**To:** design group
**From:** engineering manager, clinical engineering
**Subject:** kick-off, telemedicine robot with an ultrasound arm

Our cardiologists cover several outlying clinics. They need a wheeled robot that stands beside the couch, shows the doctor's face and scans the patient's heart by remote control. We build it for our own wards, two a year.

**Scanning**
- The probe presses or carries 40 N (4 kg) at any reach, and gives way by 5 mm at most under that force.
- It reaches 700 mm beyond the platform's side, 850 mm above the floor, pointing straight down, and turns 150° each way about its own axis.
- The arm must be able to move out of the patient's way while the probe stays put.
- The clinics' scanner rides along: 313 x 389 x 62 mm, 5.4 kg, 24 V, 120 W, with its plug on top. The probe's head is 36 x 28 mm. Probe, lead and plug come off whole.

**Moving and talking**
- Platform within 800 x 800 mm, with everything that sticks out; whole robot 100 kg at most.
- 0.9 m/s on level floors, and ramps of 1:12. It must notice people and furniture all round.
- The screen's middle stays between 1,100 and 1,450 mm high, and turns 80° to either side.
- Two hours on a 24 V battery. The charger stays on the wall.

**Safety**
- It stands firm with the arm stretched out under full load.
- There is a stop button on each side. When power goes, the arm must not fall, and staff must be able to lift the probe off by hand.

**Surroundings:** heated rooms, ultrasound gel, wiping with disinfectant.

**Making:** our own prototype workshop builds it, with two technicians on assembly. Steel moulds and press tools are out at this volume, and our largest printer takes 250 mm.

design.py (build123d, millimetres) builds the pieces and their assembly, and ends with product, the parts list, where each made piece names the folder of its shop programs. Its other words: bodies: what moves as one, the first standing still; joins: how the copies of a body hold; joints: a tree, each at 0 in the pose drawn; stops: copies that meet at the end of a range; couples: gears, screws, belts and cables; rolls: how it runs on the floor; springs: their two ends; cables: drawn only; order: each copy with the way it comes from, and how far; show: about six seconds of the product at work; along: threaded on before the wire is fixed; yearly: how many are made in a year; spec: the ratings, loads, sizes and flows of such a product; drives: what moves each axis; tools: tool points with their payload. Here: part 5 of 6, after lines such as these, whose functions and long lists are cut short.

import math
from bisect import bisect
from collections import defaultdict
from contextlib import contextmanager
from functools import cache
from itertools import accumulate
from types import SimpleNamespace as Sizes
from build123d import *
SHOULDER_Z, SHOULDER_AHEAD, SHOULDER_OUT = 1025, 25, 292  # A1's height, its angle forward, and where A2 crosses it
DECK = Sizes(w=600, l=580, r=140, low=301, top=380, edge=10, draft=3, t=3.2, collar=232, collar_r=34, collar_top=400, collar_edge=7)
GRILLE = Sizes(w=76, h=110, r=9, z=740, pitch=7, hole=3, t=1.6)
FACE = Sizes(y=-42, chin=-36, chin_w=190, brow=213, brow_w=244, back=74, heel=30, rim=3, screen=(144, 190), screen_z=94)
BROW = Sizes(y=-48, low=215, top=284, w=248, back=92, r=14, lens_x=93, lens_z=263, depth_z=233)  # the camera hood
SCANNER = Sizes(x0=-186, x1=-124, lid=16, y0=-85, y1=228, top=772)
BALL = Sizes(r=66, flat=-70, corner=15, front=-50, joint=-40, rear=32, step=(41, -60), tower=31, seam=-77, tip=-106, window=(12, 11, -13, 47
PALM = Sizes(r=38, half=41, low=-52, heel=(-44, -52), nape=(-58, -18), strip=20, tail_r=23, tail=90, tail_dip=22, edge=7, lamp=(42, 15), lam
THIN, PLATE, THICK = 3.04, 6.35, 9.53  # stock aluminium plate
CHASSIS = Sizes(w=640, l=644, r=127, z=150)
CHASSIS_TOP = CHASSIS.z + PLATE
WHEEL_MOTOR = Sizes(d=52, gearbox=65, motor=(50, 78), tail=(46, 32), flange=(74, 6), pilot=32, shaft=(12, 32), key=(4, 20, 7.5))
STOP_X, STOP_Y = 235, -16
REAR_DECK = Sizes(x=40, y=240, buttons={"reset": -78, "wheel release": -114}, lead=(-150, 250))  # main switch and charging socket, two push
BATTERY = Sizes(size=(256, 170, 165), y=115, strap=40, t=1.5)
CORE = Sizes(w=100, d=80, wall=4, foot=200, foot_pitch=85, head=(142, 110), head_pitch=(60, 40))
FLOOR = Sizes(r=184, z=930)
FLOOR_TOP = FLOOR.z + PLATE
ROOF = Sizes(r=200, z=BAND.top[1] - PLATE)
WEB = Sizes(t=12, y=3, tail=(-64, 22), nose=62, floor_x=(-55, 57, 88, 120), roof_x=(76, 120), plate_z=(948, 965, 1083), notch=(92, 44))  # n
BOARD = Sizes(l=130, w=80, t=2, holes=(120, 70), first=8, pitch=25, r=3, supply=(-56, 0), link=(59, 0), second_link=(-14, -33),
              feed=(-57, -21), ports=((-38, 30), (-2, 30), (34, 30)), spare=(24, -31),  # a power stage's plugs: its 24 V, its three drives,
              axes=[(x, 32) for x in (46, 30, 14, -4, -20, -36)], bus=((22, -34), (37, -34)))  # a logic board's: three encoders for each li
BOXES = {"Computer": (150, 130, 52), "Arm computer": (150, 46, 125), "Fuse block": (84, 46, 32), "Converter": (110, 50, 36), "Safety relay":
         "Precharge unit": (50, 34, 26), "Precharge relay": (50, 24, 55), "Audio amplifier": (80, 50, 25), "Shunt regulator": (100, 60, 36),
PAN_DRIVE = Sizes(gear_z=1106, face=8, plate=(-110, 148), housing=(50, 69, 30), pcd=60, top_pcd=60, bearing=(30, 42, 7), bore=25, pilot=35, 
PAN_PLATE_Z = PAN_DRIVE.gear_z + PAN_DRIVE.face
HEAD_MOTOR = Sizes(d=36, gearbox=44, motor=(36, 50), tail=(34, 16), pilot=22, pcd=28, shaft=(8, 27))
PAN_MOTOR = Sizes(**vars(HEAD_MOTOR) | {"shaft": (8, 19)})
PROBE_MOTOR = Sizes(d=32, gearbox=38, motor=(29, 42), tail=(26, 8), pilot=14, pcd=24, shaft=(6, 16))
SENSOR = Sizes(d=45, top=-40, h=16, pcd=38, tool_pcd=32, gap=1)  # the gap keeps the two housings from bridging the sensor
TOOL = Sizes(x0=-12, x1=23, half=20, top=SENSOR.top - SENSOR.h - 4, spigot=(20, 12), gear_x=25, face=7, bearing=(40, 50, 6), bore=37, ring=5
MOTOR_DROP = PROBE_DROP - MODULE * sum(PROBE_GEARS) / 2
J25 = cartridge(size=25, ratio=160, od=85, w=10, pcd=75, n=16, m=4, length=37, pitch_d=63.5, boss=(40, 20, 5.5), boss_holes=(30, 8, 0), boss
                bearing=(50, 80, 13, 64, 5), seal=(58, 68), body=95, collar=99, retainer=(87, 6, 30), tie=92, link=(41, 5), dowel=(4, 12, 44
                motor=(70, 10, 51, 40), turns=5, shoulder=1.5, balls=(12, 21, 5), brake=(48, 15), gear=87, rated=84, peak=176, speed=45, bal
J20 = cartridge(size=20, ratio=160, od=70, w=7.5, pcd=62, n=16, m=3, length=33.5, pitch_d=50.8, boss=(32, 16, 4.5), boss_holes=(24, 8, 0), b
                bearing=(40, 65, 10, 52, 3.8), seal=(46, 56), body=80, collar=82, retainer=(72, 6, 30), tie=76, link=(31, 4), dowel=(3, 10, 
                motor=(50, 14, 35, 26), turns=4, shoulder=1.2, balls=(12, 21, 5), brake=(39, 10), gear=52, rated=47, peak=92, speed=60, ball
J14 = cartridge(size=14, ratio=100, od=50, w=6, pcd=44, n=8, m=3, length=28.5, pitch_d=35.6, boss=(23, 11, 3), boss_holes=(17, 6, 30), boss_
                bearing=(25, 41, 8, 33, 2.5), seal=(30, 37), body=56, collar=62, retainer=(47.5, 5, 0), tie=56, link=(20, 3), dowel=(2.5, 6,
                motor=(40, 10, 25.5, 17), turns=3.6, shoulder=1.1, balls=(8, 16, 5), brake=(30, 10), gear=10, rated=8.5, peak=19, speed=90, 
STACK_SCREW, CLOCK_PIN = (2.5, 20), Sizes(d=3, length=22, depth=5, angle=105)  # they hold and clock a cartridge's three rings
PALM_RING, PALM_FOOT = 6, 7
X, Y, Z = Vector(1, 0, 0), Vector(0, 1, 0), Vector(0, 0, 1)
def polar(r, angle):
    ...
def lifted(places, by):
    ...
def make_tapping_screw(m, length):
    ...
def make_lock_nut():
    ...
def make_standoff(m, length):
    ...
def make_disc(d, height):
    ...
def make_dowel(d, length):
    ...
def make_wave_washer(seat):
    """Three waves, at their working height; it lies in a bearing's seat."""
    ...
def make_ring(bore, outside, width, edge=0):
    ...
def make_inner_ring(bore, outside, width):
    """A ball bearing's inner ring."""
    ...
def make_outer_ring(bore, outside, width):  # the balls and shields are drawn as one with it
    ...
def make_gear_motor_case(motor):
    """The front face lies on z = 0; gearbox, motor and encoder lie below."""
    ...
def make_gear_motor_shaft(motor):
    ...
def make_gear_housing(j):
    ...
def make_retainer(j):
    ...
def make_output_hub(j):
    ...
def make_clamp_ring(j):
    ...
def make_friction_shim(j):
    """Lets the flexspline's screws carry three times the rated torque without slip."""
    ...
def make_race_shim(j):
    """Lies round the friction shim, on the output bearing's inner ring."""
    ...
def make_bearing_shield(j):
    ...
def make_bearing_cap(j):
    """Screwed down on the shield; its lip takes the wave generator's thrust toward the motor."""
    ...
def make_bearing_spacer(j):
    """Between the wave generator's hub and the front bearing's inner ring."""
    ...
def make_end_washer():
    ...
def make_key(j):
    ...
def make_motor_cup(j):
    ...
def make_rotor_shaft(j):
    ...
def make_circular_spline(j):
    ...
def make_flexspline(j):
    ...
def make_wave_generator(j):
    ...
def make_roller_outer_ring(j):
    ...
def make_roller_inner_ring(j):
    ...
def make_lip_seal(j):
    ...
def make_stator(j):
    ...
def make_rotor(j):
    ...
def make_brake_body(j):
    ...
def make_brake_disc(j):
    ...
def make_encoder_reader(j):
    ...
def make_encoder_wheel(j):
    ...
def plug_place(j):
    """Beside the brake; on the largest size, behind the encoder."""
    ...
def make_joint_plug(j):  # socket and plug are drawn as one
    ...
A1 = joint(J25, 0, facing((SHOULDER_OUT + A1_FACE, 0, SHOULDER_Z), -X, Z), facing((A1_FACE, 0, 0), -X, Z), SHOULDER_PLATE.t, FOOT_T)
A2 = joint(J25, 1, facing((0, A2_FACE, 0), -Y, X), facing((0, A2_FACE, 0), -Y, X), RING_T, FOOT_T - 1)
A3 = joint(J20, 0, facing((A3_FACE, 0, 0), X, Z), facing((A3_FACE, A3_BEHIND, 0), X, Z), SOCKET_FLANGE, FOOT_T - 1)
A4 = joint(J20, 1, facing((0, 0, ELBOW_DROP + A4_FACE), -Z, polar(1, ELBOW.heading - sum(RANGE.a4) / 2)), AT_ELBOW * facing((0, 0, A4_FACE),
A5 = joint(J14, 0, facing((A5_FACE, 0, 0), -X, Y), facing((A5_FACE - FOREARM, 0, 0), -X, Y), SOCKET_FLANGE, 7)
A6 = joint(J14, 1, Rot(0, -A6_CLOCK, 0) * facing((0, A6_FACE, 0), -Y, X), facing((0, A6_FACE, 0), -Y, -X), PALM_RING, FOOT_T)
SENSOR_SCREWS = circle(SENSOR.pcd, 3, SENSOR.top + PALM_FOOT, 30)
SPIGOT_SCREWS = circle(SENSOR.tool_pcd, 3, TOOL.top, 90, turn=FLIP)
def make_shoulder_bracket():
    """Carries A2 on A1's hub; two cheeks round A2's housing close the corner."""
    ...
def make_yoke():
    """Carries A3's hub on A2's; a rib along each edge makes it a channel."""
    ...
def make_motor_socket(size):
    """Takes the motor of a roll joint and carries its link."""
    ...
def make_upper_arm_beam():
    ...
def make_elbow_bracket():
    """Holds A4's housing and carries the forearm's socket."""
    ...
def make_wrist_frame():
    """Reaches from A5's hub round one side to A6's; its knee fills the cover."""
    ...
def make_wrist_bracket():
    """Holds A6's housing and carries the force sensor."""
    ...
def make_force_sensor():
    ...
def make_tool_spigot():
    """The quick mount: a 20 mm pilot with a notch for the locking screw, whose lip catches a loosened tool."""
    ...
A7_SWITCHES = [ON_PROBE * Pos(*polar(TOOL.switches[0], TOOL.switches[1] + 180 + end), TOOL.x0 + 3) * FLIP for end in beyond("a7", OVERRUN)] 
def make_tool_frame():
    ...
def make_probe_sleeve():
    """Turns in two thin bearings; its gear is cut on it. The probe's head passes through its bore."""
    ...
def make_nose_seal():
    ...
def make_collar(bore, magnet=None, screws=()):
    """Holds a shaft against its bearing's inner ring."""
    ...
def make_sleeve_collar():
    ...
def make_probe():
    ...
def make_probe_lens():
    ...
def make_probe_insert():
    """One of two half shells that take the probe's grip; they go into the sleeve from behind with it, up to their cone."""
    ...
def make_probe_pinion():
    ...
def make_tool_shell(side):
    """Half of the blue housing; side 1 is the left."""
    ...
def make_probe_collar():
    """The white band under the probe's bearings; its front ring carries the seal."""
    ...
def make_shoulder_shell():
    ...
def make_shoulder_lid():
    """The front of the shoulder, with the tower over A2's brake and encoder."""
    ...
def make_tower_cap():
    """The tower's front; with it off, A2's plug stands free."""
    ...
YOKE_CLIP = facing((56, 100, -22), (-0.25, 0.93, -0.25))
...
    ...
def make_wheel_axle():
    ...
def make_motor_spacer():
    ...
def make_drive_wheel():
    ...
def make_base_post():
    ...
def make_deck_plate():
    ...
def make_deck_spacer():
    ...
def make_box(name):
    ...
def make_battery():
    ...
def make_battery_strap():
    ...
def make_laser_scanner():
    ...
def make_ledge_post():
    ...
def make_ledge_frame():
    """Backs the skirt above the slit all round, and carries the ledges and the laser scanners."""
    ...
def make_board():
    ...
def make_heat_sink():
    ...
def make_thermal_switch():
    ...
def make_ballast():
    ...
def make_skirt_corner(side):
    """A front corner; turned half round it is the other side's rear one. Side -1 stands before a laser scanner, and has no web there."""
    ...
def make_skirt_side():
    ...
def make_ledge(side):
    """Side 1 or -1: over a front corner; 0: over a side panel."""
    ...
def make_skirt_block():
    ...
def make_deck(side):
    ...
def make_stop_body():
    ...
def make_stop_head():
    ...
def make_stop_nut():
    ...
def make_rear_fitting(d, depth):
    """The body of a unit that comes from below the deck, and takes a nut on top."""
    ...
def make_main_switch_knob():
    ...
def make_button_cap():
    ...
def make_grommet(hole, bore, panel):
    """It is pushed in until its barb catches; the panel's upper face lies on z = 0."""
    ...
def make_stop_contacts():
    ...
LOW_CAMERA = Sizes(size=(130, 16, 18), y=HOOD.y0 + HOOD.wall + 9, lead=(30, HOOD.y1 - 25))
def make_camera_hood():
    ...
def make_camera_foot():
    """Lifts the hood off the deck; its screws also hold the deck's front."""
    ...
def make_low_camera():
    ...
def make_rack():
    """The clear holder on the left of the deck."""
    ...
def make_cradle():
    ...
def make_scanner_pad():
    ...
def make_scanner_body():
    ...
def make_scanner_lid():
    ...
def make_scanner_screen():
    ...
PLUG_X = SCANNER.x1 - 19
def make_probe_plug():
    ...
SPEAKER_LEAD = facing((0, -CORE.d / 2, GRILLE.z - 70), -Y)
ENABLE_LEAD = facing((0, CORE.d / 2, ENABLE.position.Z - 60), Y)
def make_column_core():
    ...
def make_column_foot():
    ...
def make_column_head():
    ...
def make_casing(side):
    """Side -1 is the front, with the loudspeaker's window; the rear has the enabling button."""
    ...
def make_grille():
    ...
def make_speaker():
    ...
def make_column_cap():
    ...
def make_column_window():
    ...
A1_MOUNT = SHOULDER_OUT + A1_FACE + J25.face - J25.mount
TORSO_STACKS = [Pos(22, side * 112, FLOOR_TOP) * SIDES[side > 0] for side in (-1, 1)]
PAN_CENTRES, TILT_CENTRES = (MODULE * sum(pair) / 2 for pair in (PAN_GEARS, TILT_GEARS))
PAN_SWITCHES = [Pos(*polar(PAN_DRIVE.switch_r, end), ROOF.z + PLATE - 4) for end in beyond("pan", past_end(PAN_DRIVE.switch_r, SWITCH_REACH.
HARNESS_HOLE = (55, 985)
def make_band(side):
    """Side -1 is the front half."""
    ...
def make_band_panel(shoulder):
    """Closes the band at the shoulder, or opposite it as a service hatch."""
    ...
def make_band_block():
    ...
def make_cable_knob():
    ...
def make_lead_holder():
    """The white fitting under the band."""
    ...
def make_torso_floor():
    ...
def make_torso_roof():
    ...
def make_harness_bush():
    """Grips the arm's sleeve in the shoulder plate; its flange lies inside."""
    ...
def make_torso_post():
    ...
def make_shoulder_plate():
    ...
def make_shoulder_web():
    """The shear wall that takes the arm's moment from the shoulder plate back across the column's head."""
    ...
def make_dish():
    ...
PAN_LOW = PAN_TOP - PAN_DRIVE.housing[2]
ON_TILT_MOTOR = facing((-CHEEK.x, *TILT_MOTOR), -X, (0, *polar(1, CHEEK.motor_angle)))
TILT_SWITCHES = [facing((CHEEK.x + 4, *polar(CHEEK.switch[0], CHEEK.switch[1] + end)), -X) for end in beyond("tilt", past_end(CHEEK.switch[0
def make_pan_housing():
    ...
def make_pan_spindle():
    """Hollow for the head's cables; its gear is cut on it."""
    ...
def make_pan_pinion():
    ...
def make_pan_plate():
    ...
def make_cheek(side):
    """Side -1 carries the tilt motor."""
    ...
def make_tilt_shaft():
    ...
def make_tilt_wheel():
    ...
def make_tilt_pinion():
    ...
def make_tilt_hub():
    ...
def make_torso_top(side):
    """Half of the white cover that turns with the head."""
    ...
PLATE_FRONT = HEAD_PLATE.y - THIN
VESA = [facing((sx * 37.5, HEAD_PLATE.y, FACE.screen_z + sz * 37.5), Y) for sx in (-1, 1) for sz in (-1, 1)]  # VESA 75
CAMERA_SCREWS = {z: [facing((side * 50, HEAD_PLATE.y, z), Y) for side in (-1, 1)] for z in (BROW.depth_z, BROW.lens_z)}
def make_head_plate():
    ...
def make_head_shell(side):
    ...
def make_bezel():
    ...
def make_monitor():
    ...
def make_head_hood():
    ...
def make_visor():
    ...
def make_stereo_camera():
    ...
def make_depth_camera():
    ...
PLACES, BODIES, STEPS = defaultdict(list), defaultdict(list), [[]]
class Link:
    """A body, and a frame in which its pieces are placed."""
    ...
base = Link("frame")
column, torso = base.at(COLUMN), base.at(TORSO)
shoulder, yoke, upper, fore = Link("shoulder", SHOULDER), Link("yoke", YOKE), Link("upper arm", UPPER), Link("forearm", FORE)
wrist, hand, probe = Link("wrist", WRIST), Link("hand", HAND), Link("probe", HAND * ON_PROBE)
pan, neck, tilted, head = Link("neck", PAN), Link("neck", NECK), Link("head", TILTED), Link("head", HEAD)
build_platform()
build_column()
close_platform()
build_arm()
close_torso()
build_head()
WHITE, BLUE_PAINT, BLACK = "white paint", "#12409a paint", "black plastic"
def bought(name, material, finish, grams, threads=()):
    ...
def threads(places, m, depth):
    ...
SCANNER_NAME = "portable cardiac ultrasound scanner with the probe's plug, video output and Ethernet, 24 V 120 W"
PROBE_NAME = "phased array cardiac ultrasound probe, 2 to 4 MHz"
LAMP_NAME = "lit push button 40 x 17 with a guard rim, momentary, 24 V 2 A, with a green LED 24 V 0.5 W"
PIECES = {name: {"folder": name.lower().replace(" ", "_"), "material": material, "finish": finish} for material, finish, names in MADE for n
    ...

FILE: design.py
    "Contactor": bought("DC contactor 24 V coil, 80 A, with a mirror contact", "pa6", BLACK, 300),
    "Precharge unit": bought("precharge unit 24 V: 4.7 ohm 50 W resistor, and an output that closes at 90% of the battery's voltage", "aluminium", "aluminium", 70),
    "Precharge relay": bought("force-guided relay on a screw base, 24 V coil, 10 A at 30 V DC, with a mirror contact", "pa6", "yellow plastic", 60),
    "Audio amplifier": bought("class D audio amplifier with USB input, 12 V, 10 W into 4 ohm", "aluminium", "black paint", 90),
    "Shunt regulator": bought("shunt regulator for a 24 V motor bus, cuts in at 31 V, 800 W peak", "aluminium", "aluminium", 300),
    "Release battery": bought("backup battery 24 V 2 Ah with its charger, protection board, thermistor and a 5 A fuse", "abs", "dark grey plastic", 520),
    "Fuse holder": bought("twin fuse holder with a 60 A and a 15 A fuse, 32 V", "pa6", BLACK, 60),
    "Laser scanner": bought("laser range scanner 270 degrees, 12 V 3 W", "pc", BLACK, 160),
    "Heat sink": bought("finned heat sink 76 x 37 x 15, 10 K/W, with thermal adhesive", "aluminium", "aluminium", 57),
    "Thermal switch": bought("thermal switch 16 x 8 x 4, opens at 85 degrees C, 24 V 1 A", "pa6", BLACK, 2),
    "Low camera": bought("depth camera 130 x 18 x 16, USB 5 V", "aluminium", BLACK, 70),
    "Loudspeaker": bought("loudspeaker 66 x 102, 4 ohm 5 W", "steel", BLACK, 110),
    "Monitor": bought("9.7 inch open frame monitor, HDMI, with a USB hub, 12 V 8 W, VESA 75", "abs", "#101418 plastic", 620, threads(lifted(VESA, -THIN), 4, 8)),
    "Depth camera": bought("depth camera with microphones, USB 5 V", "abs", BLACK, 170, threads(lifted(CAMERA_SCREWS[BROW.depth_z], -THIN), 3, 7)),
    "Stereo camera": bought("stereo camera, 186 mm base, USB 5 V", "aluminium", BLACK, 190, threads(lifted(CAMERA_SCREWS[BROW.lens_z], -THIN), 3, 7)),
    "Force sensor": bought("six-axis force and torque sensor 45 x 16, 290 N, 10 N m, bears 110 N m", "stainless steel", "stainless steel", 92, threads(lifted(SENSOR_SCREWS, -PALM_FOOT), 3, 6) + threads(lifted(SPIGOT_SCREWS, -4), 3, 5.5)),
    "Sensor amplifier": bought("force sensor amplifier with CAN, 24 V 2 W", "aluminium", "black paint", 45),
    "Lamp bezel": bought(LAMP_NAME, "pc", "#8d9094 plastic", 4),
    "Wrist lamp": bought(LAMP_NAME, "pc", "#19e05a lamp", 1.5),
    "Scanner body": bought(SCANNER_NAME, "abs", "#5b5e62 plastic", 3900),
    "Scanner screen": bought(SCANNER_NAME, "abs", BLACK, 600),
    "Scanner lid": bought(SCANNER_NAME, "abs", "#b4b6b8 plastic", 700),
    "Probe plug": bought(SCANNER_NAME, "abs", "#b4b6b8 plastic", 200),
    "Scanner pad": bought("self-adhesive hook and loop pad 100 x 50, heavy duty", "pa6", BLACK, 8),
    "Probe": bought(PROBE_NAME, "abs", "#e4e2dc plastic", 85),
    "Probe lens": bought(PROBE_NAME, "silicone", "#6c7278 rubber", 1),
}


# ---------------------------------------------------------------- cables
def cable(d, finish, *runs):
    points = [point for run in runs for point in run]
    toward = lambda k: (points[min(k + 1, len(points) - 1)][1] - points[k][1], points[k][1] - points[max(k - 1, 0)][1])
    heading = lambda k: sum((v.normalized() for v in toward(k) if v.length), Vector()).normalized()
    return {"d": d, "finish": finish, "through": [[body, [round(c, 1) for c in p], [round(c, 3) for c in way or heading(k)]] for k, (body, p, way) in enumerate(points)]}


def board(link, stack, tier):
    return link.at(stack * Pos(0, 0, BOARD.first + BOARD.t + tier * (BOARD.pitch + BOARD.t)))


def into(on, socket):
    """A cable's last two points, from outside a board's edge onto one of its sockets."""
    x, y = socket
    return on.via((1.45 * x, y, 9) if abs(x) > 0.4 * BOARD.l else (x, math.copysign(58, y), 9), (x, y, 1))


def plug(link, a):
    """The joint's plug, where the harness takes the leads of its motor, brake, encoder and end switches."""
    return link.at(a.housing * plug_place(a.j)).via((0, 0, a.j.plug[2] - 2))


def pigtails(link, a):
    """The leads of motor, brake and encoder."""
    j, case = a.j, link.at(a.housing)
    lead = lambda angle, z, r=j.lead_r: (*polar(r, angle), z)
    over = lambda angle: [lead(angle, j.tail + 4, j.lead_r - 2)] if j is J25 else []
    return [cable(3, DARK, case.via(lead(60, j.floor - 1), lead(60, j.back + 2), *over(60)), plug(link, a)),
            cable(3, DARK, case.via(lead(130, j.back + 4, j.brake[0] / 2 + 1.3), *over(125)), plug(link, a)),
            cable(3, DARK, case.via(lead(100, j.tail - 3.5, j.brake[0] / 2 + 1.7), *over(95)), plug(link, a))]


def switch_leads(link, a):
    """From the end switches along the gear housing to the link; their last length, to the joint's plug, isn't drawn"""
    j, r = a.j, a.j.collar / 2 + 0.8
    return [cable(1.2, DARK, link.at(a.housing * Rot(0, 0, side * a.switch)).via((j.retainer[0] / 2 + 2, 0, j.race_low - 1.8), (j.body / 2 + 0.4, 0, j.race_low - 1.8), (r, 0, j.race_low + 3), (r, 0, j.race_low + 5), (r, 0, j.rim), (r, 0, j.mount - 1)))
            for side in (-1, 1)]


def through_clip(place, eye=False, d=SLEEVE_D):
    return place * Pos(0, clip_reach(d) if eye else 0, clip_reach(d))


def box(name, x=0, y=0, copy=0):
    """A terminal on the top of one of the platform's boxes."""
    return base.at([place for other, place in BASE_BOXES if other == name][copy]).via((x, y, CHASSIS_TOP + BOXES[name][2]))


def up_column(x, y):
    """From over the battery to the torso's floor."""
    return column.via((x, y - 38, 334), (x, y - 8, 346), (x, y, 385), (x, y, FLOOR.z))


def to_deck(job, *way):
    return base.via(*way, (REAR_DECK.buttons[job], REAR_DECK.y, SWITCH_Z + 8))


def to_enable(x, y):
    """Out of the column's core, to the enabling button."""
    return column.at(ENABLE_LEAD * Pos(x, -y)).via(Pos(0, 0, -4) * Rot(0, -90, 0), (2 * x, -14, 13 - y), (2 * x, -48, 13 - y))


def to_scanner(x, y):
    """Through the deck's grommet to the scanner's rear edge."""
    return base.at(Pos(*REAR_DECK.lead, DECK.top)).via((x + 25, y, -55), Pos(x, y, -10) * Rot(0, -90, 0), (x, y, 10), (x, y - 4, 34 + 3 * x), (x, SCANNER.y1 - REAR_DECK.lead[1], 46 + 3 * x))


def up_neck(x, y):
    """Through the pan spindle, and in a loop to the tilt axis."""
    return pan.via(*[Pos(x, y, z) * Rot(0, -90, 0) for z in (PAN_LOW - 12, PAN_PLATE_Z + 3)], (x + y, -24, 1133), (x + y, -62, 1134)) + neck.via((x + y, 42, -55))


RED, DARK, SLEEVE, LEAD = "red rubber", "black rubber", "#ece8e0 rubber", "#cfcac2 rubber"
TERMINAL_Z, STOP_Z, SWITCH_Z = CHASSIS_TOP + BATTERY.size[2] + 10, DECK.top - 47, DECK.top - DECK.t - 36
base_logic, base_power = (board(base, BASE_STACK, tier) for tier in range(2))
head_logic, head_power = (board(torso, TORSO_STACKS[0], tier) for tier in range(2))
arm_logic, shoulder_power, wrist_power = (board(torso, TORSO_STACKS[1], tier) for tier in range(3))
out_of = lambda on, socket: into(on, socket)[::-1]
GATHER, HEAD_JOIN, PAN_TAIL = Pos(112, *HARNESS_HOLE), (-30, -50, 300), (-PAN_CENTRES, 0, ROOF.z - 110)
BRAID_SPLIT, FORE_SPLIT, HAND_SPLIT, MONITOR_HUB = (56, -85, -9), (76, -33, -8), (-30, -28, 3), (0, PLATE_FRONT, FACE.screen_z)
# The axes in the arm's sleeve: logic board and its axis plug, power stage and its drive plug, and the motor cable's diameter.
IN_SLEEVE = {"A2": (arm_logic, 1, shoulder_power, 1, 5), "A3": (arm_logic, 2, shoulder_power, 2, 4.5), "A4": (arm_logic, 3, wrist_power, 0, 4.5), "A5": (arm_logic, 4, wrist_power, 1, 4), "A6": (arm_logic, 5, wrist_power, 2, 4),
             "A7": (head_logic, 2, head_power, 2, 4)}
to_sleeve = lambda on: torso.via(*([(55, WEB.y, FLOOR_TOP + 55)] if on in (head_logic, head_power) else []), (82, 46, 984), GATHER)

# Rails. 24 V from the battery through the 60 A fuse and the main switch to the fuse block, whose bus takes the battery's minus; every cable from the block has both cores.
# The block's first feed: converter (10 A), scanner (7.5 A), safety relay and contactor coils (3 A), charger of the release battery (2 A).
# Its second feed, behind both contactors: base and shoulder power stage (30 A), wrist (15 A), head (7.5 A), and the shunt regulator, which holds braking energy to 31 V.
# The charging socket reaches the battery through the 15 A fuse. The charger (29.2 V, 10 A) stands outside, so no mains is on board.
# 12 V, 12 A from the converter: computers, logic boards, monitor, laser scanners, audio amplifier. 5 V from each logic board: encoders and end switches; its cell keeps the absolute encoders counting.
# Stop buttons: two channels into the safety relay, which holds two contactors in series and watches their mirror contacts; without them the motors are dead and all brakes close.
# It closes again only by the reset button, and tells the base logic board. The precharge resistor, in series with the precharge relay, bridges the second contactor and lets it close when the stages are charged.
# That relay's coil lies on the second channel and its mirror contact in the feedback loop, so either channel alone isolates the motor bus.
# The safety relay's own supply passes the thermal switches of all four power stages in series, on two thin cores in each stage's 24 V cable, joined at the fuse block; one hot stage drops the relay.
# Release battery, 24 V 5 A, ahead of every switch: while it is held, the deck's button opens the wheels' brakes. Those of A4 to A6 open, so the probe lifts off by hand, only while the enabling button
# on the column and the wrist's button are both held; the first lies ahead of the arm's cores, which are dead without it, and its second contact tells the base logic board.
# Each drive of a power stage has three half bridges, two phase current amplifiers, a fuse for its cable, and behind that a brake output with a 0.5 A fuse of its own. Amperes in the motor, rated and peak, and the fuse:
# base stage, wheels 8, 16, 15; shoulder stage, A1 and A2 7.2, 15, 10 and A3 4.4, 9, 5; wrist stage, A4 4.4, 9, 5 and A5 and A6 3.2, 7, 3; head stage, pan, tilt and A7 2, 3, 2.
# Each motor's encoder and end switches go to the axis plug of the controller that commands its stage.
# Either end switch stops its drive, just outside the range. A7's lie side by side: the first that answers tells the side, and both together stop it.
# Data. Computer: the scanner's video and Ethernet, HDMI and USB to the monitor, whose hub has both head cameras, low camera, USB to the audio amplifier, which drives the loudspeaker, laser scanners, CAN to the base logic board, Wi-Fi to the doctor.
# Arm computer: Ethernet to the computer, one CAN to the head logic board, the other through the arm logic board to the force sensor's amplifier.
# The white sleeve carries a motor and an encoder cable for each of A2 to A7, and the hand's cable: CAN, the wrist stage's spare 24 V (1 A fuse) for amplifier and lamp, and the button's two cores.
# Harnesses are laid in whole: each plug passes a window, a seam, a bore or a split grommet.
# Each cable is drawn as one round strand, without its cores, plugs and ties
CABLES = [
    cable(7, RED, base.via((100, 55, TERMINAL_Z), (100, 25, 338), (88, -15, 270)), box("Fuse holder", 15)),
    cable(7, RED, box("Fuse holder", -15, -7), base.via((90, -40, 270), (165, 20, 315), (180, 190, 315), (110, 240, 312), (REAR_DECK.x + 10, REAR_DECK.y, SWITCH_Z))),
    cable(7, RED, base.via((REAR_DECK.x - 10, REAR_DECK.y, SWITCH_Z), (100, 250, 300), (190, 195, 305), (175, 20, 305), (185, -70, 285)), box("Fuse block", 34)),
    cable(7, RED, box("Fuse block", 30, 14), base.via((110, -100, 255), (5, -55, 255)), box("Contactor", 20, -8)),
    cable(7, RED, box("Contactor", -20), base.via((-88, -21, 240)), box("Contactor", -20, 0, 1)),
    cable(7, RED, box("Contactor", 20, 0, 1), base.via((0, -40, 268), (110, -115, 268)), box("Fuse block", -8, 14)),
    cable(3, RED, box("Contactor", -20, -12, 1), base.via((-70, -16, 240), (100, -24, 240)), box("Precharge relay", -18)),  # precharge: from between the contactors through the relay's contact
    cable(3, RED, box("Precharge relay", -8), base.via((112, -12, 222)), box("Precharge unit", 20, -10)),  # to the resistor
    cable(4, RED, box("Precharge unit", -15, 8), base.via((20, 10, 222)), box("Contactor", 20, 12, 1)),  # and on to the motor bus, with the second coil's cores
    cable(7, DARK, base.via((-100, 55, TERMINAL_Z), (-95, 20, 338), (-30, -70, 312), (130, -140, 280)), box("Fuse block", -34)),
    cable(9, DARK, box("Fuse block", -18, 14), base.via((135, -125, 232), (95, -92, 215)), into(base_power, BOARD.feed)),
    cable(6, DARK, box("Fuse block", -18, -14), base.via((225, -90, 250), (212, 130, 255), (150, 222, 240), (0, 226, 232)), box("Shunt regulator", 30)),
    cable(4, RED, base.via((-REAR_DECK.x + 5, REAR_DECK.y, SWITCH_Z + 12), (-110, 222, 312), (-180, 190, 315), (-160, 15, 315), (0, -25, 285)), box("Fuse holder", -15, 8)),  # charging
    cable(4, DARK, base.via((-REAR_DECK.x - 5, REAR_DECK.y, SWITCH_Z + 12), (-70, 205, 338), (-100, 120, 338), (-100, 60, TERMINAL_Z))),
    cable(5, DARK, box("Fuse block", 22, -14), base.via((170, -45, 232), (20, -20, 235), (-130, -5, 245)), box("Converter", 20)),
    cable(6, DARK, box("Fuse block", 14, -14), base.via((222, -50, 265), (200, 180, 285), (115, 245, 280), (-40, 255, 282)), to_scanner(0, 3.5)),
    *[cable(5, DARK, box("Computer", 60, 50 + x), base.via((-130 + x, -20, 275), (-178 + x, 110, 290), (-170 + x, 215, 290), (-112, 232 + x, 300)), to_scanner(x, -2)) for x in (-3, 3)],  # the scanner's video and Ethernet
    cable(5, DARK, box("Converter", -30), base.via((-180, -110, 240)), box("Computer", 45, 48)),
    cable(4, DARK, box("Converter", -10), base.via((-125, -45, 245), (-70, -92, 235), (30, -95, 200)), into(base_logic, BOARD.supply)),
    cable(4, DARK, base.via((3, -217, 188)), into(base_logic, BOARD.bus[0])),  # CAN
    *[cable(4, DARK, box("Computer", *start), base.via(*way), base.at(corner * LASER_PLACE).via((side * 52, 8, 24), (side * 25, 0, 20)))  # the laser scanners
      for corner, side, start, way in zip(LASER_CORNERS, (-1, 1), ((-40, 50), (60, -50)), ([(-160, -232, 255), (-200, -262, 262)], [(100, -100, 285), (200, -70, 290), (226, 60, 280), (275, 170, 270)]))],
    cable(5, DARK, box("Safety relay", -30), base.via((225, -22, 290), (STOP_X, STOP_Y - 8, STOP_Z))),  # the stop circuit
    cable(5, DARK, base.via((STOP_X, STOP_Y + 8, STOP_Z), (190, 0, 300), (0, 5, 290), (-190, 0, 300), (-STOP_X, STOP_Y + 8, STOP_Z))),
    cable(5, DARK, base.via((-STOP_X, STOP_Y - 8, STOP_Z), (-180, -30, 285), (0, -22, 275), (150, -15, 280)), box("Safety relay", -15)),
    cable(4, DARK, box("Safety relay", 0), base.via((150, -20, 268), (20, -30, 238)), box("Contactor", 5, 12)),  # coils and mirror contacts
    cable(4, DARK, box("Safety relay", 12), base.via((150, 8, 268), (95, 3, 225)), box("Precharge unit", 12)),
    cable(4, DARK, box("Safety relay", 21), base.via((168, 16, 272), (146, 6, 245)), box("Precharge relay", 15)),
    cable(4, DARK, box("Safety relay", -40), base.via((190, -75, 268)), box("Fuse block", 30, -14)),
    cable(3, DARK, box("Safety relay", 30), to_deck("reset", (186, 120, 275), (165, 215, 275), (0, 222, 290), (-70, 236, 318))),
    cable(3, DARK, box("Safety relay", -35, 6), base.via((150, -105, 275), (128, -175, 215)), into(base_logic, BOARD.axes[2])),  # its signal, on the axis plug that the wheels leave free
    cable(3, DARK, box("Fuse block", 6, -14), base.via((218, -70, 235), (216, 130, 240), (150, 232, 228)), box("Release battery", 35)),
    cable(3, DARK, box("Release battery", -30), to_deck("wheel release", (0, 255, 255), (-95, 246, 310))),
    cable(3, DARK, to_deck("wheel release", (13, -215, 232), (-20, -100, 250), (-140, -10, 262), (-170, 120, 270), (-165, 210, 280), (-122, 236, 315))[::-1], into(base_power, BOARD.spare)),
    *[cable(d, DARK, out_of(on, sockets[k]), base.via((136 - 8 * k + dx, -125, 215 - dx), (side * 20 + 40 + dx, -92, 200 + 10 * k - dx), Pos(side * 20 + dx, -85, CHASSIS.z + 3) * Rot(0, 90, 0), (side * 22 + dx, -65, 115)),
            Link(f"{name} swing arm").via((side * 30 + dx, -23, AXLE_Z)))
      for k, (name, side) in enumerate((("left", 1), ("right", -1))) for d, on, sockets, dx in ((8, base_power, BOARD.ports, -2), (4, base_logic, BOARD.axes, 5))],  # wheel motors with their brakes, and their encoders
    cable(4, DARK, base.via((30, LOW_CAMERA.y + 8, 409), (30, -222, 404), (*LOW_CAMERA.lead, DECK.top), (30, -192, 364), (15, -175, 300)), box("Computer", 0, -52)),
    cable(4, DARK, box("Computer", 15, 58), base.via((-138, -165, 222)), box("Audio amplifier", -10, -15)),  # the sound, by USB
    cable(3.5, DARK, box("Converter", -42, 10), base.via((-192, -80, 215)), box("Audio amplifier", 30, 12)),
    cable(3, DARK, box("Audio amplifier", 30, -12), base.via((-140, -95, 235), (-30, -30, 310)), up_column(0, -22)[:-1], column.via((0, -26, 640), SPEAKER_LEAD * Rot(0, -90, 0), (0, -52, 695), (0, -52, GRILLE.z - 25))),
    *[cable(d, DARK, box("Fuse block", -4 - 7 * k, 0), base.via((165, -135 + 10 * k, 290), (20 * k + 20, -35, 322)), up_column(*slot), torso.via(*way), into(stage, BOARD.feed))  # motor power up the column
      for k, (stage, d, slot, way) in enumerate(((head_power, 6, (-28, -18), [(-45, -50, 968), (-72, -85, 978)]), (wrist_power, 7, (14, 18), [(25, 28, 975), (80, 35, 1012), (112, 75, 1010)]),
                                                 (shoulder_power, 9, (28, 18), [(50, 35, 962), (112, 75, 972)])))],
    cable(4, DARK, box("Converter", 0, -10), base.via((-110, -30, 285)), up_column(-28, -4), torso.via((-55, -30, 960), (-95, -30, 970))),  # the arm computer's 12 V, which it hands on to the logic boards
    cable(5, DARK, box("Computer", 65, 18), base.via((-65, -35, 305)), up_column(-20, -8), torso.via((-50, -40, 966), (-95, -42, 980))),  # Ethernet
    cable(3, DARK, box("Release battery", -40, 15), base.via((40, 225, 310), (35, 180, 336), (10, 100, 336), (0, 70, 352)), column.via((0, 20, 385), (-2, 20, 710)), to_enable(-2, -1)),  # the release's supply
    cable(3, DARK, torso.via(tuple(GATHER.position), (82, 46, 984), (15, 36, 965)), column.via((0, 20, FLOOR.z), (0, 20, 775)), to_enable(0, 2)),  # on to the wrist's button
    cable(3, DARK, out_of(base_logic, BOARD.axes[3]), base.via((130, -165, 222), (120, -110, 295), (10, -40, 325)), up_column(6, 20)[:-1], column.via((4, 20, 710)), to_enable(2, -1)),  # the enabling button's second contact
    cable(3, DARK, out_of(wrist_power, BOARD.spare), torso.via((60, 165, 1012), (118, 120, 1022), (100, 60, 1020), (80, 50, 998), GATHER)),  # the button's second core, and 24 V for amplifier and lamp
    cable(3, DARK, out_of(arm_logic, BOARD.bus[1]), torso.via((55, 165, 955), (122, 115, 950), (100, 58, 950), (82, 50, 970), GATHER)),  # the force sensor's CAN
    cable(4, DARK, torso.via((-95, -68, 990), (-74, -110, 985), (-55, -158, 965), (0, -166, 958)), into(head_logic, BOARD.bus[0])),  # CAN
    cable(4, DARK, torso.via((-95, 68, 990), (-74, 110, 985), (-55, 160, 965)), into(arm_logic, BOARD.bus[0])),
    cable(5, DARK, torso.via((-95, -55, 955), (-76, -80, 955)), into(head_logic, BOARD.supply)),
    cable(5, DARK, torso.via((-95, 50, 950), (0, 50, 950), (105, 65, 952)), into(arm_logic, BOARD.supply)),
    *[cable(3, DARK, out_of(logic, BOARD.link), into(stage, BOARD.link)) for logic, stage in ((base_logic, base_power), (head_logic, head_power), (arm_logic, shoulder_power))],
    cable(3, DARK, out_of(arm_logic, BOARD.second_link), wrist_power.via((20, -56, 9), (78, -35, 9), (*BOARD.link, 1))),
    cable(5, DARK, out_of(shoulder_power, BOARD.ports[0]), torso.via((75, 32, 1005), (90, 18, SHOULDER_Z)), plug(torso, A1)),
    cable(3.5, DARK, out_of(arm_logic, BOARD.axes[0]), torso.via((30, 36, 985), (78, 22, SHOULDER_Z)), plug(torso, A1)),
    *[lead for logic, axis, stage, port, d in IN_SLEEVE.values() for lead in (cable(3.5, DARK, out_of(logic, BOARD.axes[axis]), to_sleeve(logic)), cable(d, DARK, out_of(stage, BOARD.ports[port]), to_sleeve(stage)))],
    cable(4, DARK, out_of(head_power, BOARD.ports[0]), torso.via((-45, -24, 972), PAN_TAIL)),  # the pan motor, and its encoder
    cable(3.5, DARK, out_of(head_logic, BOARD.axes[0]), torso.via((10, -40, 962), (-45, -18, 966), PAN_TAIL)),
    *[cable(d, DARK, out_of(on, socket), torso.via((12, -18, 1015)), up_neck(5.5, y), neck.via((12 + y, 38, 5), (40, 36 + y, 30)), neck.at(ON_TILT_MOTOR).via((0, 17, -100 + 2 * y)))  # the tilt motor, and its encoder
      for d, on, socket, y in ((4, head_power, BOARD.ports[1], -2.2), (3.5, head_logic, BOARD.axes[1], 2.2))],
    *[cable(d, DARK, end, base.via(way, HEAD_JOIN)) for d, end, way in ((3.5, box("Converter", -20, -10), (-110, -62, 270)), (5, box("Computer", 65, 2), (-50, -85, 268)), (4, box("Computer", 65, -28), (-34, -85, 268)))],
    cable(10, DARK, base.via(HEAD_JOIN), up_column(-10, -16), torso.via((-4, -18, 1000)), up_neck(-2.5, 0), neck.via((0, 38, 36), (0, 24, 62)), head.via((0, 30, 84), MONITOR_HUB)),  # the head's harness: 12 V, HDMI and USB
    *[cable(4, DARK, head.via(MONITOR_HUB, (x, 4, 120), (x, 6, 190), (x, -4, 244), (x, PLATE_FRONT, z))) for x, z in ((-15, BROW.depth_z + 10), (15, BROW.lens_z - 11))],  # the cameras' USB
    # The loops outside the arm are long enough for each joint's whole range
    cable(SLEEVE_D, SLEEVE, torso.via(GATHER, Pos(A1_MOUNT, *HARNESS_HOLE), Pos(205, *HARNESS_HOLE), (249, 95, 964), (239, 190, 959)),
          yoke.via((-33, 183, -100), (-9, 142, -34), through_clip(YOKE_CLIP), (87, 150, -40), (94, 188, -17), (83, 188, 26), (75, 127, 60), (90, 60, 74)),
          upper.via((123, -32, 52), *map(through_clip, CLIP_PLACES), (286, -54, -18), (309, -5, -79), (329, -3, -109), (352, -25, -128)), fore.via((-8, -104, -60), BRAID_SPLIT, FORE_IN * Rot(0, 90, 0))),
    cable(6, LEAD, plug(shoulder, A2), shoulder.via((0, BALL.seam - 1, 22), (0, BALL.seam, BALL.tower + 12), (29, -81, 90), (63, -70, 117), (101, -40, 119)), yoke.via((101, 9, 113), (90, 60, 72))),
    cable(6, DARK, upper.via((A3_LEAD, -52, 18), (A3_LEAD, -47, 2), (A3_LEAD, -30, 0)), plug(upper, A3)),
    cable(11, DARK, fore.via(FORE_IN * Rot(0, 90, 0), FORE_SPLIT)),
    cable(6, DARK, fore.via(FORE_SPLIT, (50, -27, -20), (29, -16, -35), (24, 14, -40), (8, 24, -40)), plug(fore, A4)),
    cable(6, DARK, fore.via(FORE_SPLIT, (94, -20, -28), (104, -4, -32), (107, 0, -21)), plug(fore, A5)),
    # The hand's cables leave the sleeve in a braid, and cross A5 and A6 outside in one free loop: 500 long, with bends of 50 radius
    cable(BRAID_D, "#b9b4b0 rubber", fore.via(BRAID_SPLIT, (90, -52, -32), through_clip(FORE_CLIP, d=BRAID_D), (197, -42, -47)),
          wrist.via((-105, -87, -2), (-93, -133, -10), (-123, -168, -25), (-168, -161, -40), (-192, -119, -43), (-176, -74, -32), (-135, -54, -12)), hand.via((-85, -39, 33), PALM_IN * Rot(0, 90, 0), HAND_SPLIT)),
    cable(6, DARK, hand.via(HAND_SPLIT), plug(hand, A6)),
    cable(3, DARK, hand.via(HAND_SPLIT, (-42, -12, -14)), hand.at(ON_TAIL).via((0, 0, 56))),  # the force sensor's amplifier
    cable(2, DARK, hand.at(ON_TAIL).via((0, -8, 56)), hand.via((-36, 6, -42), (-SENSOR.d / 2, 3, -46))),
    cable(3.5, DARK, hand.via(HAND_SPLIT, (-22, -26, -25), (0, -26, -29), (28, -22, -28), (PALM.r - 5, -8, PALM.lamp_z))),  # the lamp's and the button's cores
    cable(6, DARK, hand.via(HAND_SPLIT, (-37, -18, -24), TOOL_LEAD * Rot(0, 90, 0), (-20.5, 0, 14.3 - MOTOR_DROP))),  # A7
    *[cable(1.2, DARK, hand.via(tuple((place * Pos(0, 0, 4)).position), *[(-13.2, -y, z) for y, z in ((17, -106), (18, -95), (15, -85), (8, -78.5))], (-20.5, 0, 16.5 - MOTOR_DROP), (-22, 0, 14.3 - MOTOR_DROP))) for place in A7_SWITCHES],
    *[cable(2, DARK, torso.via(tuple(place.position), (0, 1.05 * place.position.Y, 1075), (-25, 0.9 * place.position.Y, 990), (-44, 0.4 * place.position.Y, 974), PAN_TAIL)) for place in PAN_SWITCHES],
    *[cable(2, DARK, neck.via(tuple(place.position), tuple(place.position + X * 9), (56, 22, 5), (40, 38, 30))) for place in TILT_SWITCHES],

    *[lead for link, a in ((torso, A1), (shoulder, A2), (upper, A3), (fore, A4), (fore, A5), (hand, A6)) for lead in pigtails(link, a) + switch_leads(link, a)],
    cable(6, LEAD, base.via((PLUG_X, -80, SCANNER.top + 42), (-134, -104, 796), (-112, -85, 747), (-104, 0, 683), (-92, 128, 640), (-16, 140, 629), (87, 134, 659), (155, 110, 702), (259, 70, 844)),
          yoke.via((40, 128, -95), (100, 120, -35)), upper.via((122, 42, 30), (138, -10, 52), through_clip(CLIP_PLACES[0], True), through_clip(CLIP_PLACES[1], True), (280, -10, 32), (284, 46, -22), (297, 14, -126)),
          fore.via((30, -138, -49), (92, -80, -36), through_clip(FORE_CLIP, True, BRAID_D), (185, -36, -62)), hand.via((-190, -30, -50), (-240, -52, -98), (-226, -80, -162), (-135, -35, -152)), probe.via(Pos(0, 0, -66) * Rot(0, -90, 0))),  # the probe's lead
]


def placed(name, piece):
    return [place * piece for place in PLACES[name]]


if __name__ == "__main__":
    assembly = Compound(children=[
        *placed("Chassis", make_chassis()),  # Chassis
        *placed("Chassis grommet", make_grommet(20, 15, PLATE)),  # Chassis grommet
        *placed("Spring seat", make_spring_seat()),  # Spring seat
        *placed("Wheel spring", make_wheel_spring()),  # Wheel spring
        *placed("Swing arm", make_swing_arm()),  # Swing arm
        *placed("Left swing arm", make_swing_arm(-1)),  # Left swing arm
        *placed("Pivot bush", make_pivot_bush()),  # Pivot bush
        *placed("Bearing 6004 outer ring", make_outer_ring(20, 42, 12)),  # Bearing 6004 outer ring
        *placed("Bearing 6004 inner ring", make_inner_ring(20, 42, 12)),  # Bearing 6004 inner ring
        *placed("Wheel axle", make_wheel_axle()),  # Wheel axle
        *placed("Motor spacer", make_motor_spacer()),  # Motor spacer
        *placed("Wheel motor case", make_gear_motor_case(WHEEL_MOTOR)),  # Wheel motor case
        *placed("Wheel motor shaft", make_gear_motor_shaft(WHEEL_MOTOR)),  # Wheel motor shaft
        *placed("Pivot pin", make_pivot_pin()),  # Pivot pin
        *placed("Pivot lug", make_pivot_lug()),  # Pivot lug
        *placed("Drive wheel", make_drive_wheel()),  # Drive wheel
        *placed("Castor pad", make_castor_pad()),  # Castor pad
        *placed("Castor plate", make_castor_plate()),  # Castor plate
        *placed("Castor fork", make_castor_fork()),  # Castor fork
        *placed("Castor wheel", make_castor_wheel()),  # Castor wheel
        *placed("Castor pedal", make_castor_pedal()),  # Castor pedal
        *placed("Lock nut", make_lock_nut()),  # Lock nut
        *placed("Skirt block", make_skirt_block()),  # Skirt block
        *placed("Battery", make_battery()),  # Battery
        *placed("Battery strap", make_battery_strap()),  # Battery strap
        *placed("Ballast", make_ballast()),  # Ballast
        *placed("Computer", make_box("Computer")),  # Computer
        *placed("Fuse block", make_box("Fuse block")),  # Fuse block
        *placed("Converter", make_box("Converter")),  # Converter
        *placed("Safety relay", make_box("Safety relay")),  # Safety relay
        *placed("Contactor", make_box("Contactor")),  # Contactor
        *placed("Fuse holder", make_box("Fuse holder")),  # Fuse holder
        *placed("Precharge unit", make_box("Precharge unit")),  # Precharge unit
        *placed("Shunt regulator", make_box("Shunt regulator")),  # Shunt regulator
        *placed("Release battery", make_box("Release battery")),  # Release battery
        *placed("Precharge relay", make_box("Precharge relay")),  # Precharge relay
        *placed("Audio amplifier", make_box("Audio amplifier")),  # Audio amplifier
        *placed("Standoff M3x8", make_standoff(3, 8)),  # Standoff M3x8
        *placed("Logic board", make_board()),  # Logic board
        *placed("Standoff M3x25", make_standoff(3, 25)),  # Standoff M3x25
        *placed("Power stage", make_board()),  # Power stage
        *placed("Heat sink", make_heat_sink()),  # Heat sink
        *placed("Thermal switch", make_thermal_switch()),  # Thermal switch
        *placed("Ledge post", make_ledge_post()),  # Ledge post
        *placed("Ledge frame", make_ledge_frame()),  # Ledge frame
        *placed("Laser scanner", make_laser_scanner()),  # Laser scanner
        *placed("Base post", make_base_post()),  # Base post
        *placed("Deck plate", make_deck_plate()),  # Deck plate
        *placed("Column core", make_column_core()),  # Column core
        *placed("Column foot", make_column_foot()),  # Column foot
        *placed("Column head", make_column_head()),  # Column head
        *placed("Column grommet", make_grommet(12, 8, CORE.wall)),  # Column grommet
        *placed("Standoff M4x40", make_standoff(4, 40)),  # Standoff M4x40
        *placed("Front casing", make_casing(-1)),  # Front casing
        *placed("Grille", make_grille()),  # Grille
        *placed("Loudspeaker", make_speaker()),  # Loudspeaker
        *placed("Tapping screw", make_tapping_screw(2.9, 9.5)),  # Tapping screw
        *placed("Rear casing", make_casing(1)),  # Rear casing
        *placed("Column cap", make_column_cap()),  # Column cap
        *placed("Column window", make_column_window()),  # Column window
        *placed("Skirt slotted corner", make_skirt_corner(-1)),  # Skirt slotted corner
        *placed("Ledge slotted corner", make_ledge(-1)),  # Ledge slotted corner
        *placed("Skirt plain corner", make_skirt_corner(1)),  # Skirt plain corner
        *placed("Ledge plain corner", make_ledge(1)),  # Ledge plain corner
        *placed("Skirt side", make_skirt_side()),  # Skirt side
        *placed("Ledge side", make_ledge(0)),  # Ledge side
        *placed("Deck spacer", make_deck_spacer()),  # Deck spacer
        *placed("Left deck", make_deck(1)),  # Left deck
        *placed("Main switch body", make_rear_fitting(44, 36)),  # Main switch body
        *placed("Main switch knob", make_main_switch_knob()),  # Main switch knob
        *placed("Panel nut", make_ring(22, 29, 6, 0.6)),  # Panel nut
        *placed("Stop button body", make_stop_body()),  # Stop button body
        *placed("Stop button head", make_stop_head()),  # Stop button head
        *placed("Stop button nut", make_stop_nut()),  # Stop button nut
        *placed("Stop button contacts", make_stop_contacts()),  # Stop button contacts
        *placed("Right deck", make_deck(-1)),  # Right deck
        *placed("Charging socket", make_rear_fitting(28, 24)),  # Charging socket
        *placed("Push button body", make_rear_fitting(28, 24)),  # Push button body
        *placed("Push button cap", make_button_cap()),  # Push button cap
        *placed("Deck grommet", make_grommet(20, 15, DECK.t)),  # Deck grommet
        *placed("Camera foot", make_camera_foot()),  # Camera foot
        *placed("Low camera", make_low_camera()),  # Low camera
        *placed("Camera hood", make_camera_hood()),  # Camera hood
        *placed("Rack", make_rack()),  # Rack
        *placed("Cradle", make_cradle()),  # Cradle
        *placed("Scanner pad", make_scanner_pad()),  # Scanner pad
        *placed("Scanner body", make_scanner_body()),  # Scanner body
        *placed("Scanner screen", make_scanner_screen()),  # Scanner screen
        *placed("Scanner lid", make_scanner_lid()),  # Scanner lid
        *placed("Probe plug", make_probe_plug()),  # Probe plug
        *placed("Torso floor", make_torso_floor()),  # Torso floor
        *placed("Shoulder plate", make_shoulder_plate()),  # Shoulder plate
        *placed("Shoulder web", make_shoulder_web()),  # Shoulder web
        *placed("Harness bush", make_harness_bush()),  # Harness bush
        *placed("Torso post", make_torso_post()),  # Torso post
        *placed("Standoff M4x35", make_standoff(4, 35)),  # Standoff M4x35
        *placed("Dish", make_dish()),  # Dish
        *placed("Shoulder panel", make_band_panel(True)),  # Shoulder panel
        *placed("Service panel", make_band_panel(False)),  # Service panel
        *placed("Gear housing 25", make_gear_housing(J25)),  # Gear housing 25
        *placed("Clocking pin", make_dowel(CLOCK_PIN.d, CLOCK_PIN.length)),  # Clocking pin
        *placed("Roller bearing 25 outer ring", make_roller_outer_ring(J25)),  # Roller bearing 25 outer ring
        *placed("Roller bearing 25 inner ring", make_roller_inner_ring(J25)),  # Roller bearing 25 inner ring
        *placed("Bearing retainer 25", make_retainer(J25)),  # Bearing retainer 25
        *placed("Lip seal 25", make_lip_seal(J25)),  # Lip seal 25
        *placed("End switch", make_disc(4, 4)),  # End switch
        *placed("Output hub 25", make_output_hub(J25)),  # Output hub 25
        *placed("Dowel 4x12", make_dowel(*J25.dowel[:2])),  # Dowel 4x12
        *placed("Race shim 25", make_race_shim(J25)),  # Race shim 25
        *placed("Friction shim 25", make_friction_shim(J25)),  # Friction shim 25
        *placed("Clamp ring 25", make_clamp_ring(J25)),  # Clamp ring 25
        *placed("Flexspline 25", make_flexspline(J25)),  # Flexspline 25
        *placed("Circular spline 25", make_circular_spline(J25)),  # Circular spline 25
        *placed("Motor cup 25", make_motor_cup(J25)),  # Motor cup 25
        *placed("Stator 25", make_stator(J25)),  # Stator 25
        *placed("Wave washer 21", make_wave_washer(J25.balls[1])),  # Wave washer 21
        *placed("Bearing 6801 outer ring", make_outer_ring(12, 21, 5)),  # Bearing 6801 outer ring
        *placed("Bearing 6801 inner ring", make_inner_ring(12, 21, 5)),  # Bearing 6801 inner ring
        *placed("Rotor shaft 25", make_rotor_shaft(J25)),  # Rotor shaft 25
        *placed("Rotor 25", make_rotor(J25)),  # Rotor 25
        *placed("Bearing shield 25", make_bearing_shield(J25)),  # Bearing shield 25
        *placed("Bearing cap 21", make_bearing_cap(J25)),  # Bearing cap 21
        *placed("Bearing spacer 12", make_bearing_spacer(J25)),  # Bearing spacer 12
        *placed("Key 4x4x10", make_key(J25)),  # Key 4x4x10
        *placed("End washer", make_end_washer()),  # End washer
        *placed("Wave generator 25", make_wave_generator(J25)),  # Wave generator 25
        *placed("Brake 25 body", make_brake_body(J25)),  # Brake 25 body
        *placed("Brake 25 disc", make_brake_disc(J25)),  # Brake 25 disc
        *placed("Encoder 25 reader", make_encoder_reader(J25)),  # Encoder 25 reader
        *placed("Encoder 25 wheel", make_encoder_wheel(J25)),  # Encoder 25 wheel
        *placed("Joint plug 25", make_joint_plug(J25)),  # Joint plug 25
        *placed("Arm computer", make_box("Arm computer")),  # Arm computer
        *placed("Front band", make_band(-1)),  # Front band
        *placed("Band block", make_band_block()),  # Band block
        *placed("Cable knob", make_cable_knob()),  # Cable knob
        *placed("Lead holder", make_lead_holder()),  # Lead holder
        *placed("Rear band", make_band(1)),  # Rear band
        *placed("Torso roof", make_torso_roof()),  # Torso roof
        *placed("Pan housing", make_pan_housing()),  # Pan housing
        *placed("Bearing 6806 outer ring", make_outer_ring(*PAN_DRIVE.bearing)),  # Bearing 6806 outer ring
        *placed("Bearing 6806 inner ring", make_inner_ring(*PAN_DRIVE.bearing)),  # Bearing 6806 inner ring
        *placed("Pan motor case", make_gear_motor_case(PAN_MOTOR)),  # Pan motor case
        *placed("Pan motor shaft", make_gear_motor_shaft(PAN_MOTOR)),  # Pan motor shaft
        *placed("Pan pinion", make_pan_pinion()),  # Pan pinion
        *placed("Pan spindle", make_pan_spindle()),  # Pan spindle
        *placed("Switch magnet", make_disc(4, 3)),  # Switch magnet
        *placed("Pan collar", make_collar(PAN_DRIVE.bearing[0])),  # Pan collar
        *placed("Pan plate", make_pan_plate()),  # Pan plate
        *placed("Motor cheek", make_cheek(-1)),  # Motor cheek
        *placed("Tilt motor case", make_gear_motor_case(HEAD_MOTOR)),  # Tilt motor case
        *placed("Tilt motor shaft", make_gear_motor_shaft(HEAD_MOTOR)),  # Tilt motor shaft
        *placed("Tilt pinion", make_tilt_pinion()),  # Tilt pinion
        *placed("Tilt shaft", make_tilt_shaft()),  # Tilt shaft
        *placed("Tilt hub", make_tilt_hub()),  # Tilt hub
        *placed("Tilt shim", make_ring(12.1, 15, 2)),  # Tilt shim
        *placed("Plain cheek", make_cheek(1)),  # Plain cheek
        *placed("Tilt wheel", make_tilt_wheel()),  # Tilt wheel
        *placed("Standoff M4x18", make_standoff(4, 18)),  # Standoff M4x18
        *placed("Left torso top", make_torso_top(1)),  # Left torso top
        *placed("Right torso top", make_torso_top(-1)),  # Right torso top
        *placed("Head plate", make_head_plate()),  # Head plate
        *placed("Monitor", make_monitor()),  # Monitor
        *placed("Depth camera", make_depth_camera()),  # Depth camera
        *placed("Stereo camera", make_stereo_camera()),  # Stereo camera
        *placed("Left head shell", make_head_shell(1)),  # Left head shell
        *placed("Right head shell", make_head_shell(-1)),  # Right head shell
        *placed("Head hood", make_head_hood()),  # Head hood
        *placed("Bezel", make_bezel()),  # Bezel
        *placed("Visor", make_visor()),  # Visor
        *placed("Shoulder bracket", make_shoulder_bracket()),  # Shoulder bracket
        *placed("Shoulder shell", make_shoulder_shell()),  # Shoulder shell
        *placed("Shoulder lid", make_shoulder_lid()),  # Shoulder lid
        *placed("Tower cap", make_tower_cap()),  # Tower cap
        *placed("Yoke", make_yoke()),  # Yoke
        *placed("Yoke toe", make_yoke_toe()),  # Yoke toe
        *placed("Gear housing 20", make_gear_housing(J20)),  # Gear housing 20
        *placed("Roller bearing 20 outer ring", make_roller_outer_ring(J20)),  # Roller bearing 20 outer ring
        *placed("Roller bearing 20 inner ring", make_roller_inner_ring(J20)),  # Roller bearing 20 inner ring
        *placed("Bearing retainer 20", make_retainer(J20)),  # Bearing retainer 20
        *placed("Lip seal 20", make_lip_seal(J20)),  # Lip seal 20
        *placed("Output hub 20", make_output_hub(J20)),  # Output hub 20
        *placed("Dowel 3x10", make_dowel(*J20.dowel[:2])),  # Dowel 3x10
        *placed("Race shim 20", make_race_shim(J20)),  # Race shim 20
        *placed("Friction shim 20", make_friction_shim(J20)),  # Friction shim 20
        *placed("Clamp ring 20", make_clamp_ring(J20)),  # Clamp ring 20
        *placed("Flexspline 20", make_flexspline(J20)),  # Flexspline 20
        *placed("Circular spline 20", make_circular_spline(J20)),  # Circular spline 20
        *placed("Motor cup 20", make_motor_cup(J20)),  # Motor cup 20
        *placed("Stator 20", make_stator(J20)),  # Stator 20
        *placed("Rotor shaft 20", make_rotor_shaft(J20)),  # Rotor shaft 20
        *placed("Rotor 20", make_rotor(J20)),  # Rotor 20
        *placed("Bearing shield 20", make_bearing_shield(J20)),  # Bearing shield 20
        *placed("Key 3x3x8", make_key(J20)),  # Key 3x3x8
        *placed("Wave generator 20", make_wave_generator(J20)),  # Wave generator 20
        *placed("Brake 20 body", make_brake_body(J20)),  # Brake 20 body
        *placed("Brake 20 disc", make_brake_disc(J20)),  # Brake 20 disc
        *placed("Encoder 20 reader", make_encoder_reader(J20)),  # Encoder 20 reader
        *placed("Encoder 20 wheel", make_encoder_wheel(J20)),  # Encoder 20 wheel
        *placed("Joint plug 20", make_joint_plug(J20)),  # Joint plug 20
        *placed("Upper arm beam", make_upper_arm_beam()),  # Upper arm beam
        *placed("Motor socket 20", make_motor_socket(20)),  # Motor socket 20
        *placed("Top yoke cover", make_yoke_cover(1)),  # Top yoke cover
        *placed("Top root cover", make_upper_cover(1, False)),  # Top root cover
        *placed("Top elbow cover", make_upper_cover(1, True)),  # Top elbow cover
        *placed("Bottom yoke cover", make_yoke_cover(-1)),  # Bottom yoke cover
        *placed("Bottom root cover", make_upper_cover(-1, False)),  # Bottom root cover
        *placed("Bottom elbow cover", make_upper_cover(-1, True)),  # Bottom elbow cover
        *placed("Elbow bracket", make_elbow_bracket()),  # Elbow bracket
        *placed("Motor socket 14", make_motor_socket(14)),  # Motor socket 14
        *placed("Gear housing 14", make_gear_housing(J14)),  # Gear housing 14
        *placed("Roller bearing 14 outer ring", make_roller_outer_ring(J14)),  # Roller bearing 14 outer ring
        *placed("Roller bearing 14 inner ring", make_roller_inner_ring(J14)),  # Roller bearing 14 inner ring
        *placed("Bearing retainer 14", make_retainer(J14)),  # Bearing retainer 14
        *placed("Lip seal 14", make_lip_seal(J14)),  # Lip seal 14
        *placed("Output hub 14", make_output_hub(J14)),  # Output hub 14
        *placed("Dowel 2.5x6", make_dowel(*J14.dowel[:2])),  # Dowel 2.5x6
        *placed("Race shim 14", make_race_shim(J14)),  # Race shim 14
        *placed("Friction shim 14", make_friction_shim(J14)),  # Friction shim 14
        *placed("Clamp ring 14", make_clamp_ring(J14)),  # Clamp ring 14
        *placed("Flexspline 14", make_flexspline(J14)),  # Flexspline 14
        *placed("Circular spline 14", make_circular_spline(J14)),  # Circular spline 14
        *placed("Motor cup 14", make_motor_cup(J14)),  # Motor cup 14
        *placed("Stator 14", make_stator(J14)),  # Stator 14
        *placed("Wave washer 16", make_wave_washer(J14.balls[1])),  # Wave washer 16
        *placed("Bearing 688 outer ring", make_outer_ring(8, 16, 5)),  # Bearing 688 outer ring
        *placed("Bearing 688 inner ring", make_inner_ring(8, 16, 5)),  # Bearing 688 inner ring
        *placed("Rotor shaft 14", make_rotor_shaft(J14)),  # Rotor shaft 14
        *placed("Rotor 14", make_rotor(J14)),  # Rotor 14
        *placed("Bearing shield 14", make_bearing_shield(J14)),  # Bearing shield 14
        *placed("Bearing cap 16", make_bearing_cap(J14)),  # Bearing cap 16
        *placed("Bearing spacer 8", make_bearing_spacer(J14)),  # Bearing spacer 8
        *placed("Wave generator 14", make_wave_generator(J14)),  # Wave generator 14
        *placed("Brake 14 body", make_brake_body(J14)),  # Brake 14 body
        *placed("Brake 14 disc", make_brake_disc(J14)),  # Brake 14 disc
        *placed("Encoder 14 reader", make_encoder_reader(J14)),  # Encoder 14 reader
        *placed("Encoder 14 wheel", make_encoder_wheel(J14)),  # Encoder 14 wheel
        *placed("Joint plug 14", make_joint_plug(J14)),  # Joint plug 14
        *placed("Elbow cap", make_elbow_cap()),  # Elbow cap
        *placed("Inner forearm cover", make_forearm_cover(1)),  # Inner forearm cover
        *placed("Outer forearm cover", make_forearm_cover(-1)),  # Outer forearm cover
        *placed("Wrist frame", make_wrist_frame()),  # Wrist frame
        *placed("Wrist bracket", make_wrist_bracket()),  # Wrist bracket
        *placed("Force sensor", make_force_sensor()),  # Force sensor
        *placed("Tool spigot", make_tool_spigot()),  # Tool spigot
        *placed("Tool frame", make_tool_frame()),  # Tool frame
        *placed("Bearing 6708 outer ring", make_outer_ring(*TOOL.bearing)),  # Bearing 6708 outer ring
        *placed("Bearing 6708 inner ring", make_inner_ring(*TOOL.bearing)),  # Bearing 6708 inner ring
        *placed("Probe motor case", make_gear_motor_case(PROBE_MOTOR)),  # Probe motor case
        *placed("Probe motor shaft", make_gear_motor_shaft(PROBE_MOTOR)),  # Probe motor shaft
        *placed("Probe pinion", make_probe_pinion()),  # Probe pinion
        *placed("Probe sleeve", make_probe_sleeve()),  # Probe sleeve
        *placed("Sleeve collar", make_sleeve_collar()),  # Sleeve collar
        *placed("Probe collar", make_probe_collar()),  # Probe collar
        *placed("Nose seal", make_nose_seal()),  # Nose seal
        *placed("Probe", make_probe()),  # Probe
        *placed("Probe lens", make_probe_lens()),  # Probe lens
        *placed("Probe insert", make_probe_insert()),  # Probe insert
        *placed("Inner wrist shell", make_wrist_shell(1)),  # Inner wrist shell
        *placed("Sensor amplifier", make_sensor_amplifier()),  # Sensor amplifier
        *placed("Wrist strip", make_wrist_strip()),  # Wrist strip
        *placed("Lamp bezel", make_lamp_bezel()),  # Lamp bezel
        *placed("Wrist lamp", make_wrist_lamp()),  # Wrist lamp
        *placed("Outer wrist shell", make_wrist_shell(-1)),  # Outer wrist shell
        *placed("Encoder cap", make_encoder_cap()),  # Encoder cap
        *placed("Left tool shell", make_tool_shell(1)),  # Left tool shell
        *placed("Right tool shell", make_tool_shell(-1)),  # Right tool shell
        *placed("Top wrist cover", make_wrist_link_cover(1)),  # Top wrist cover
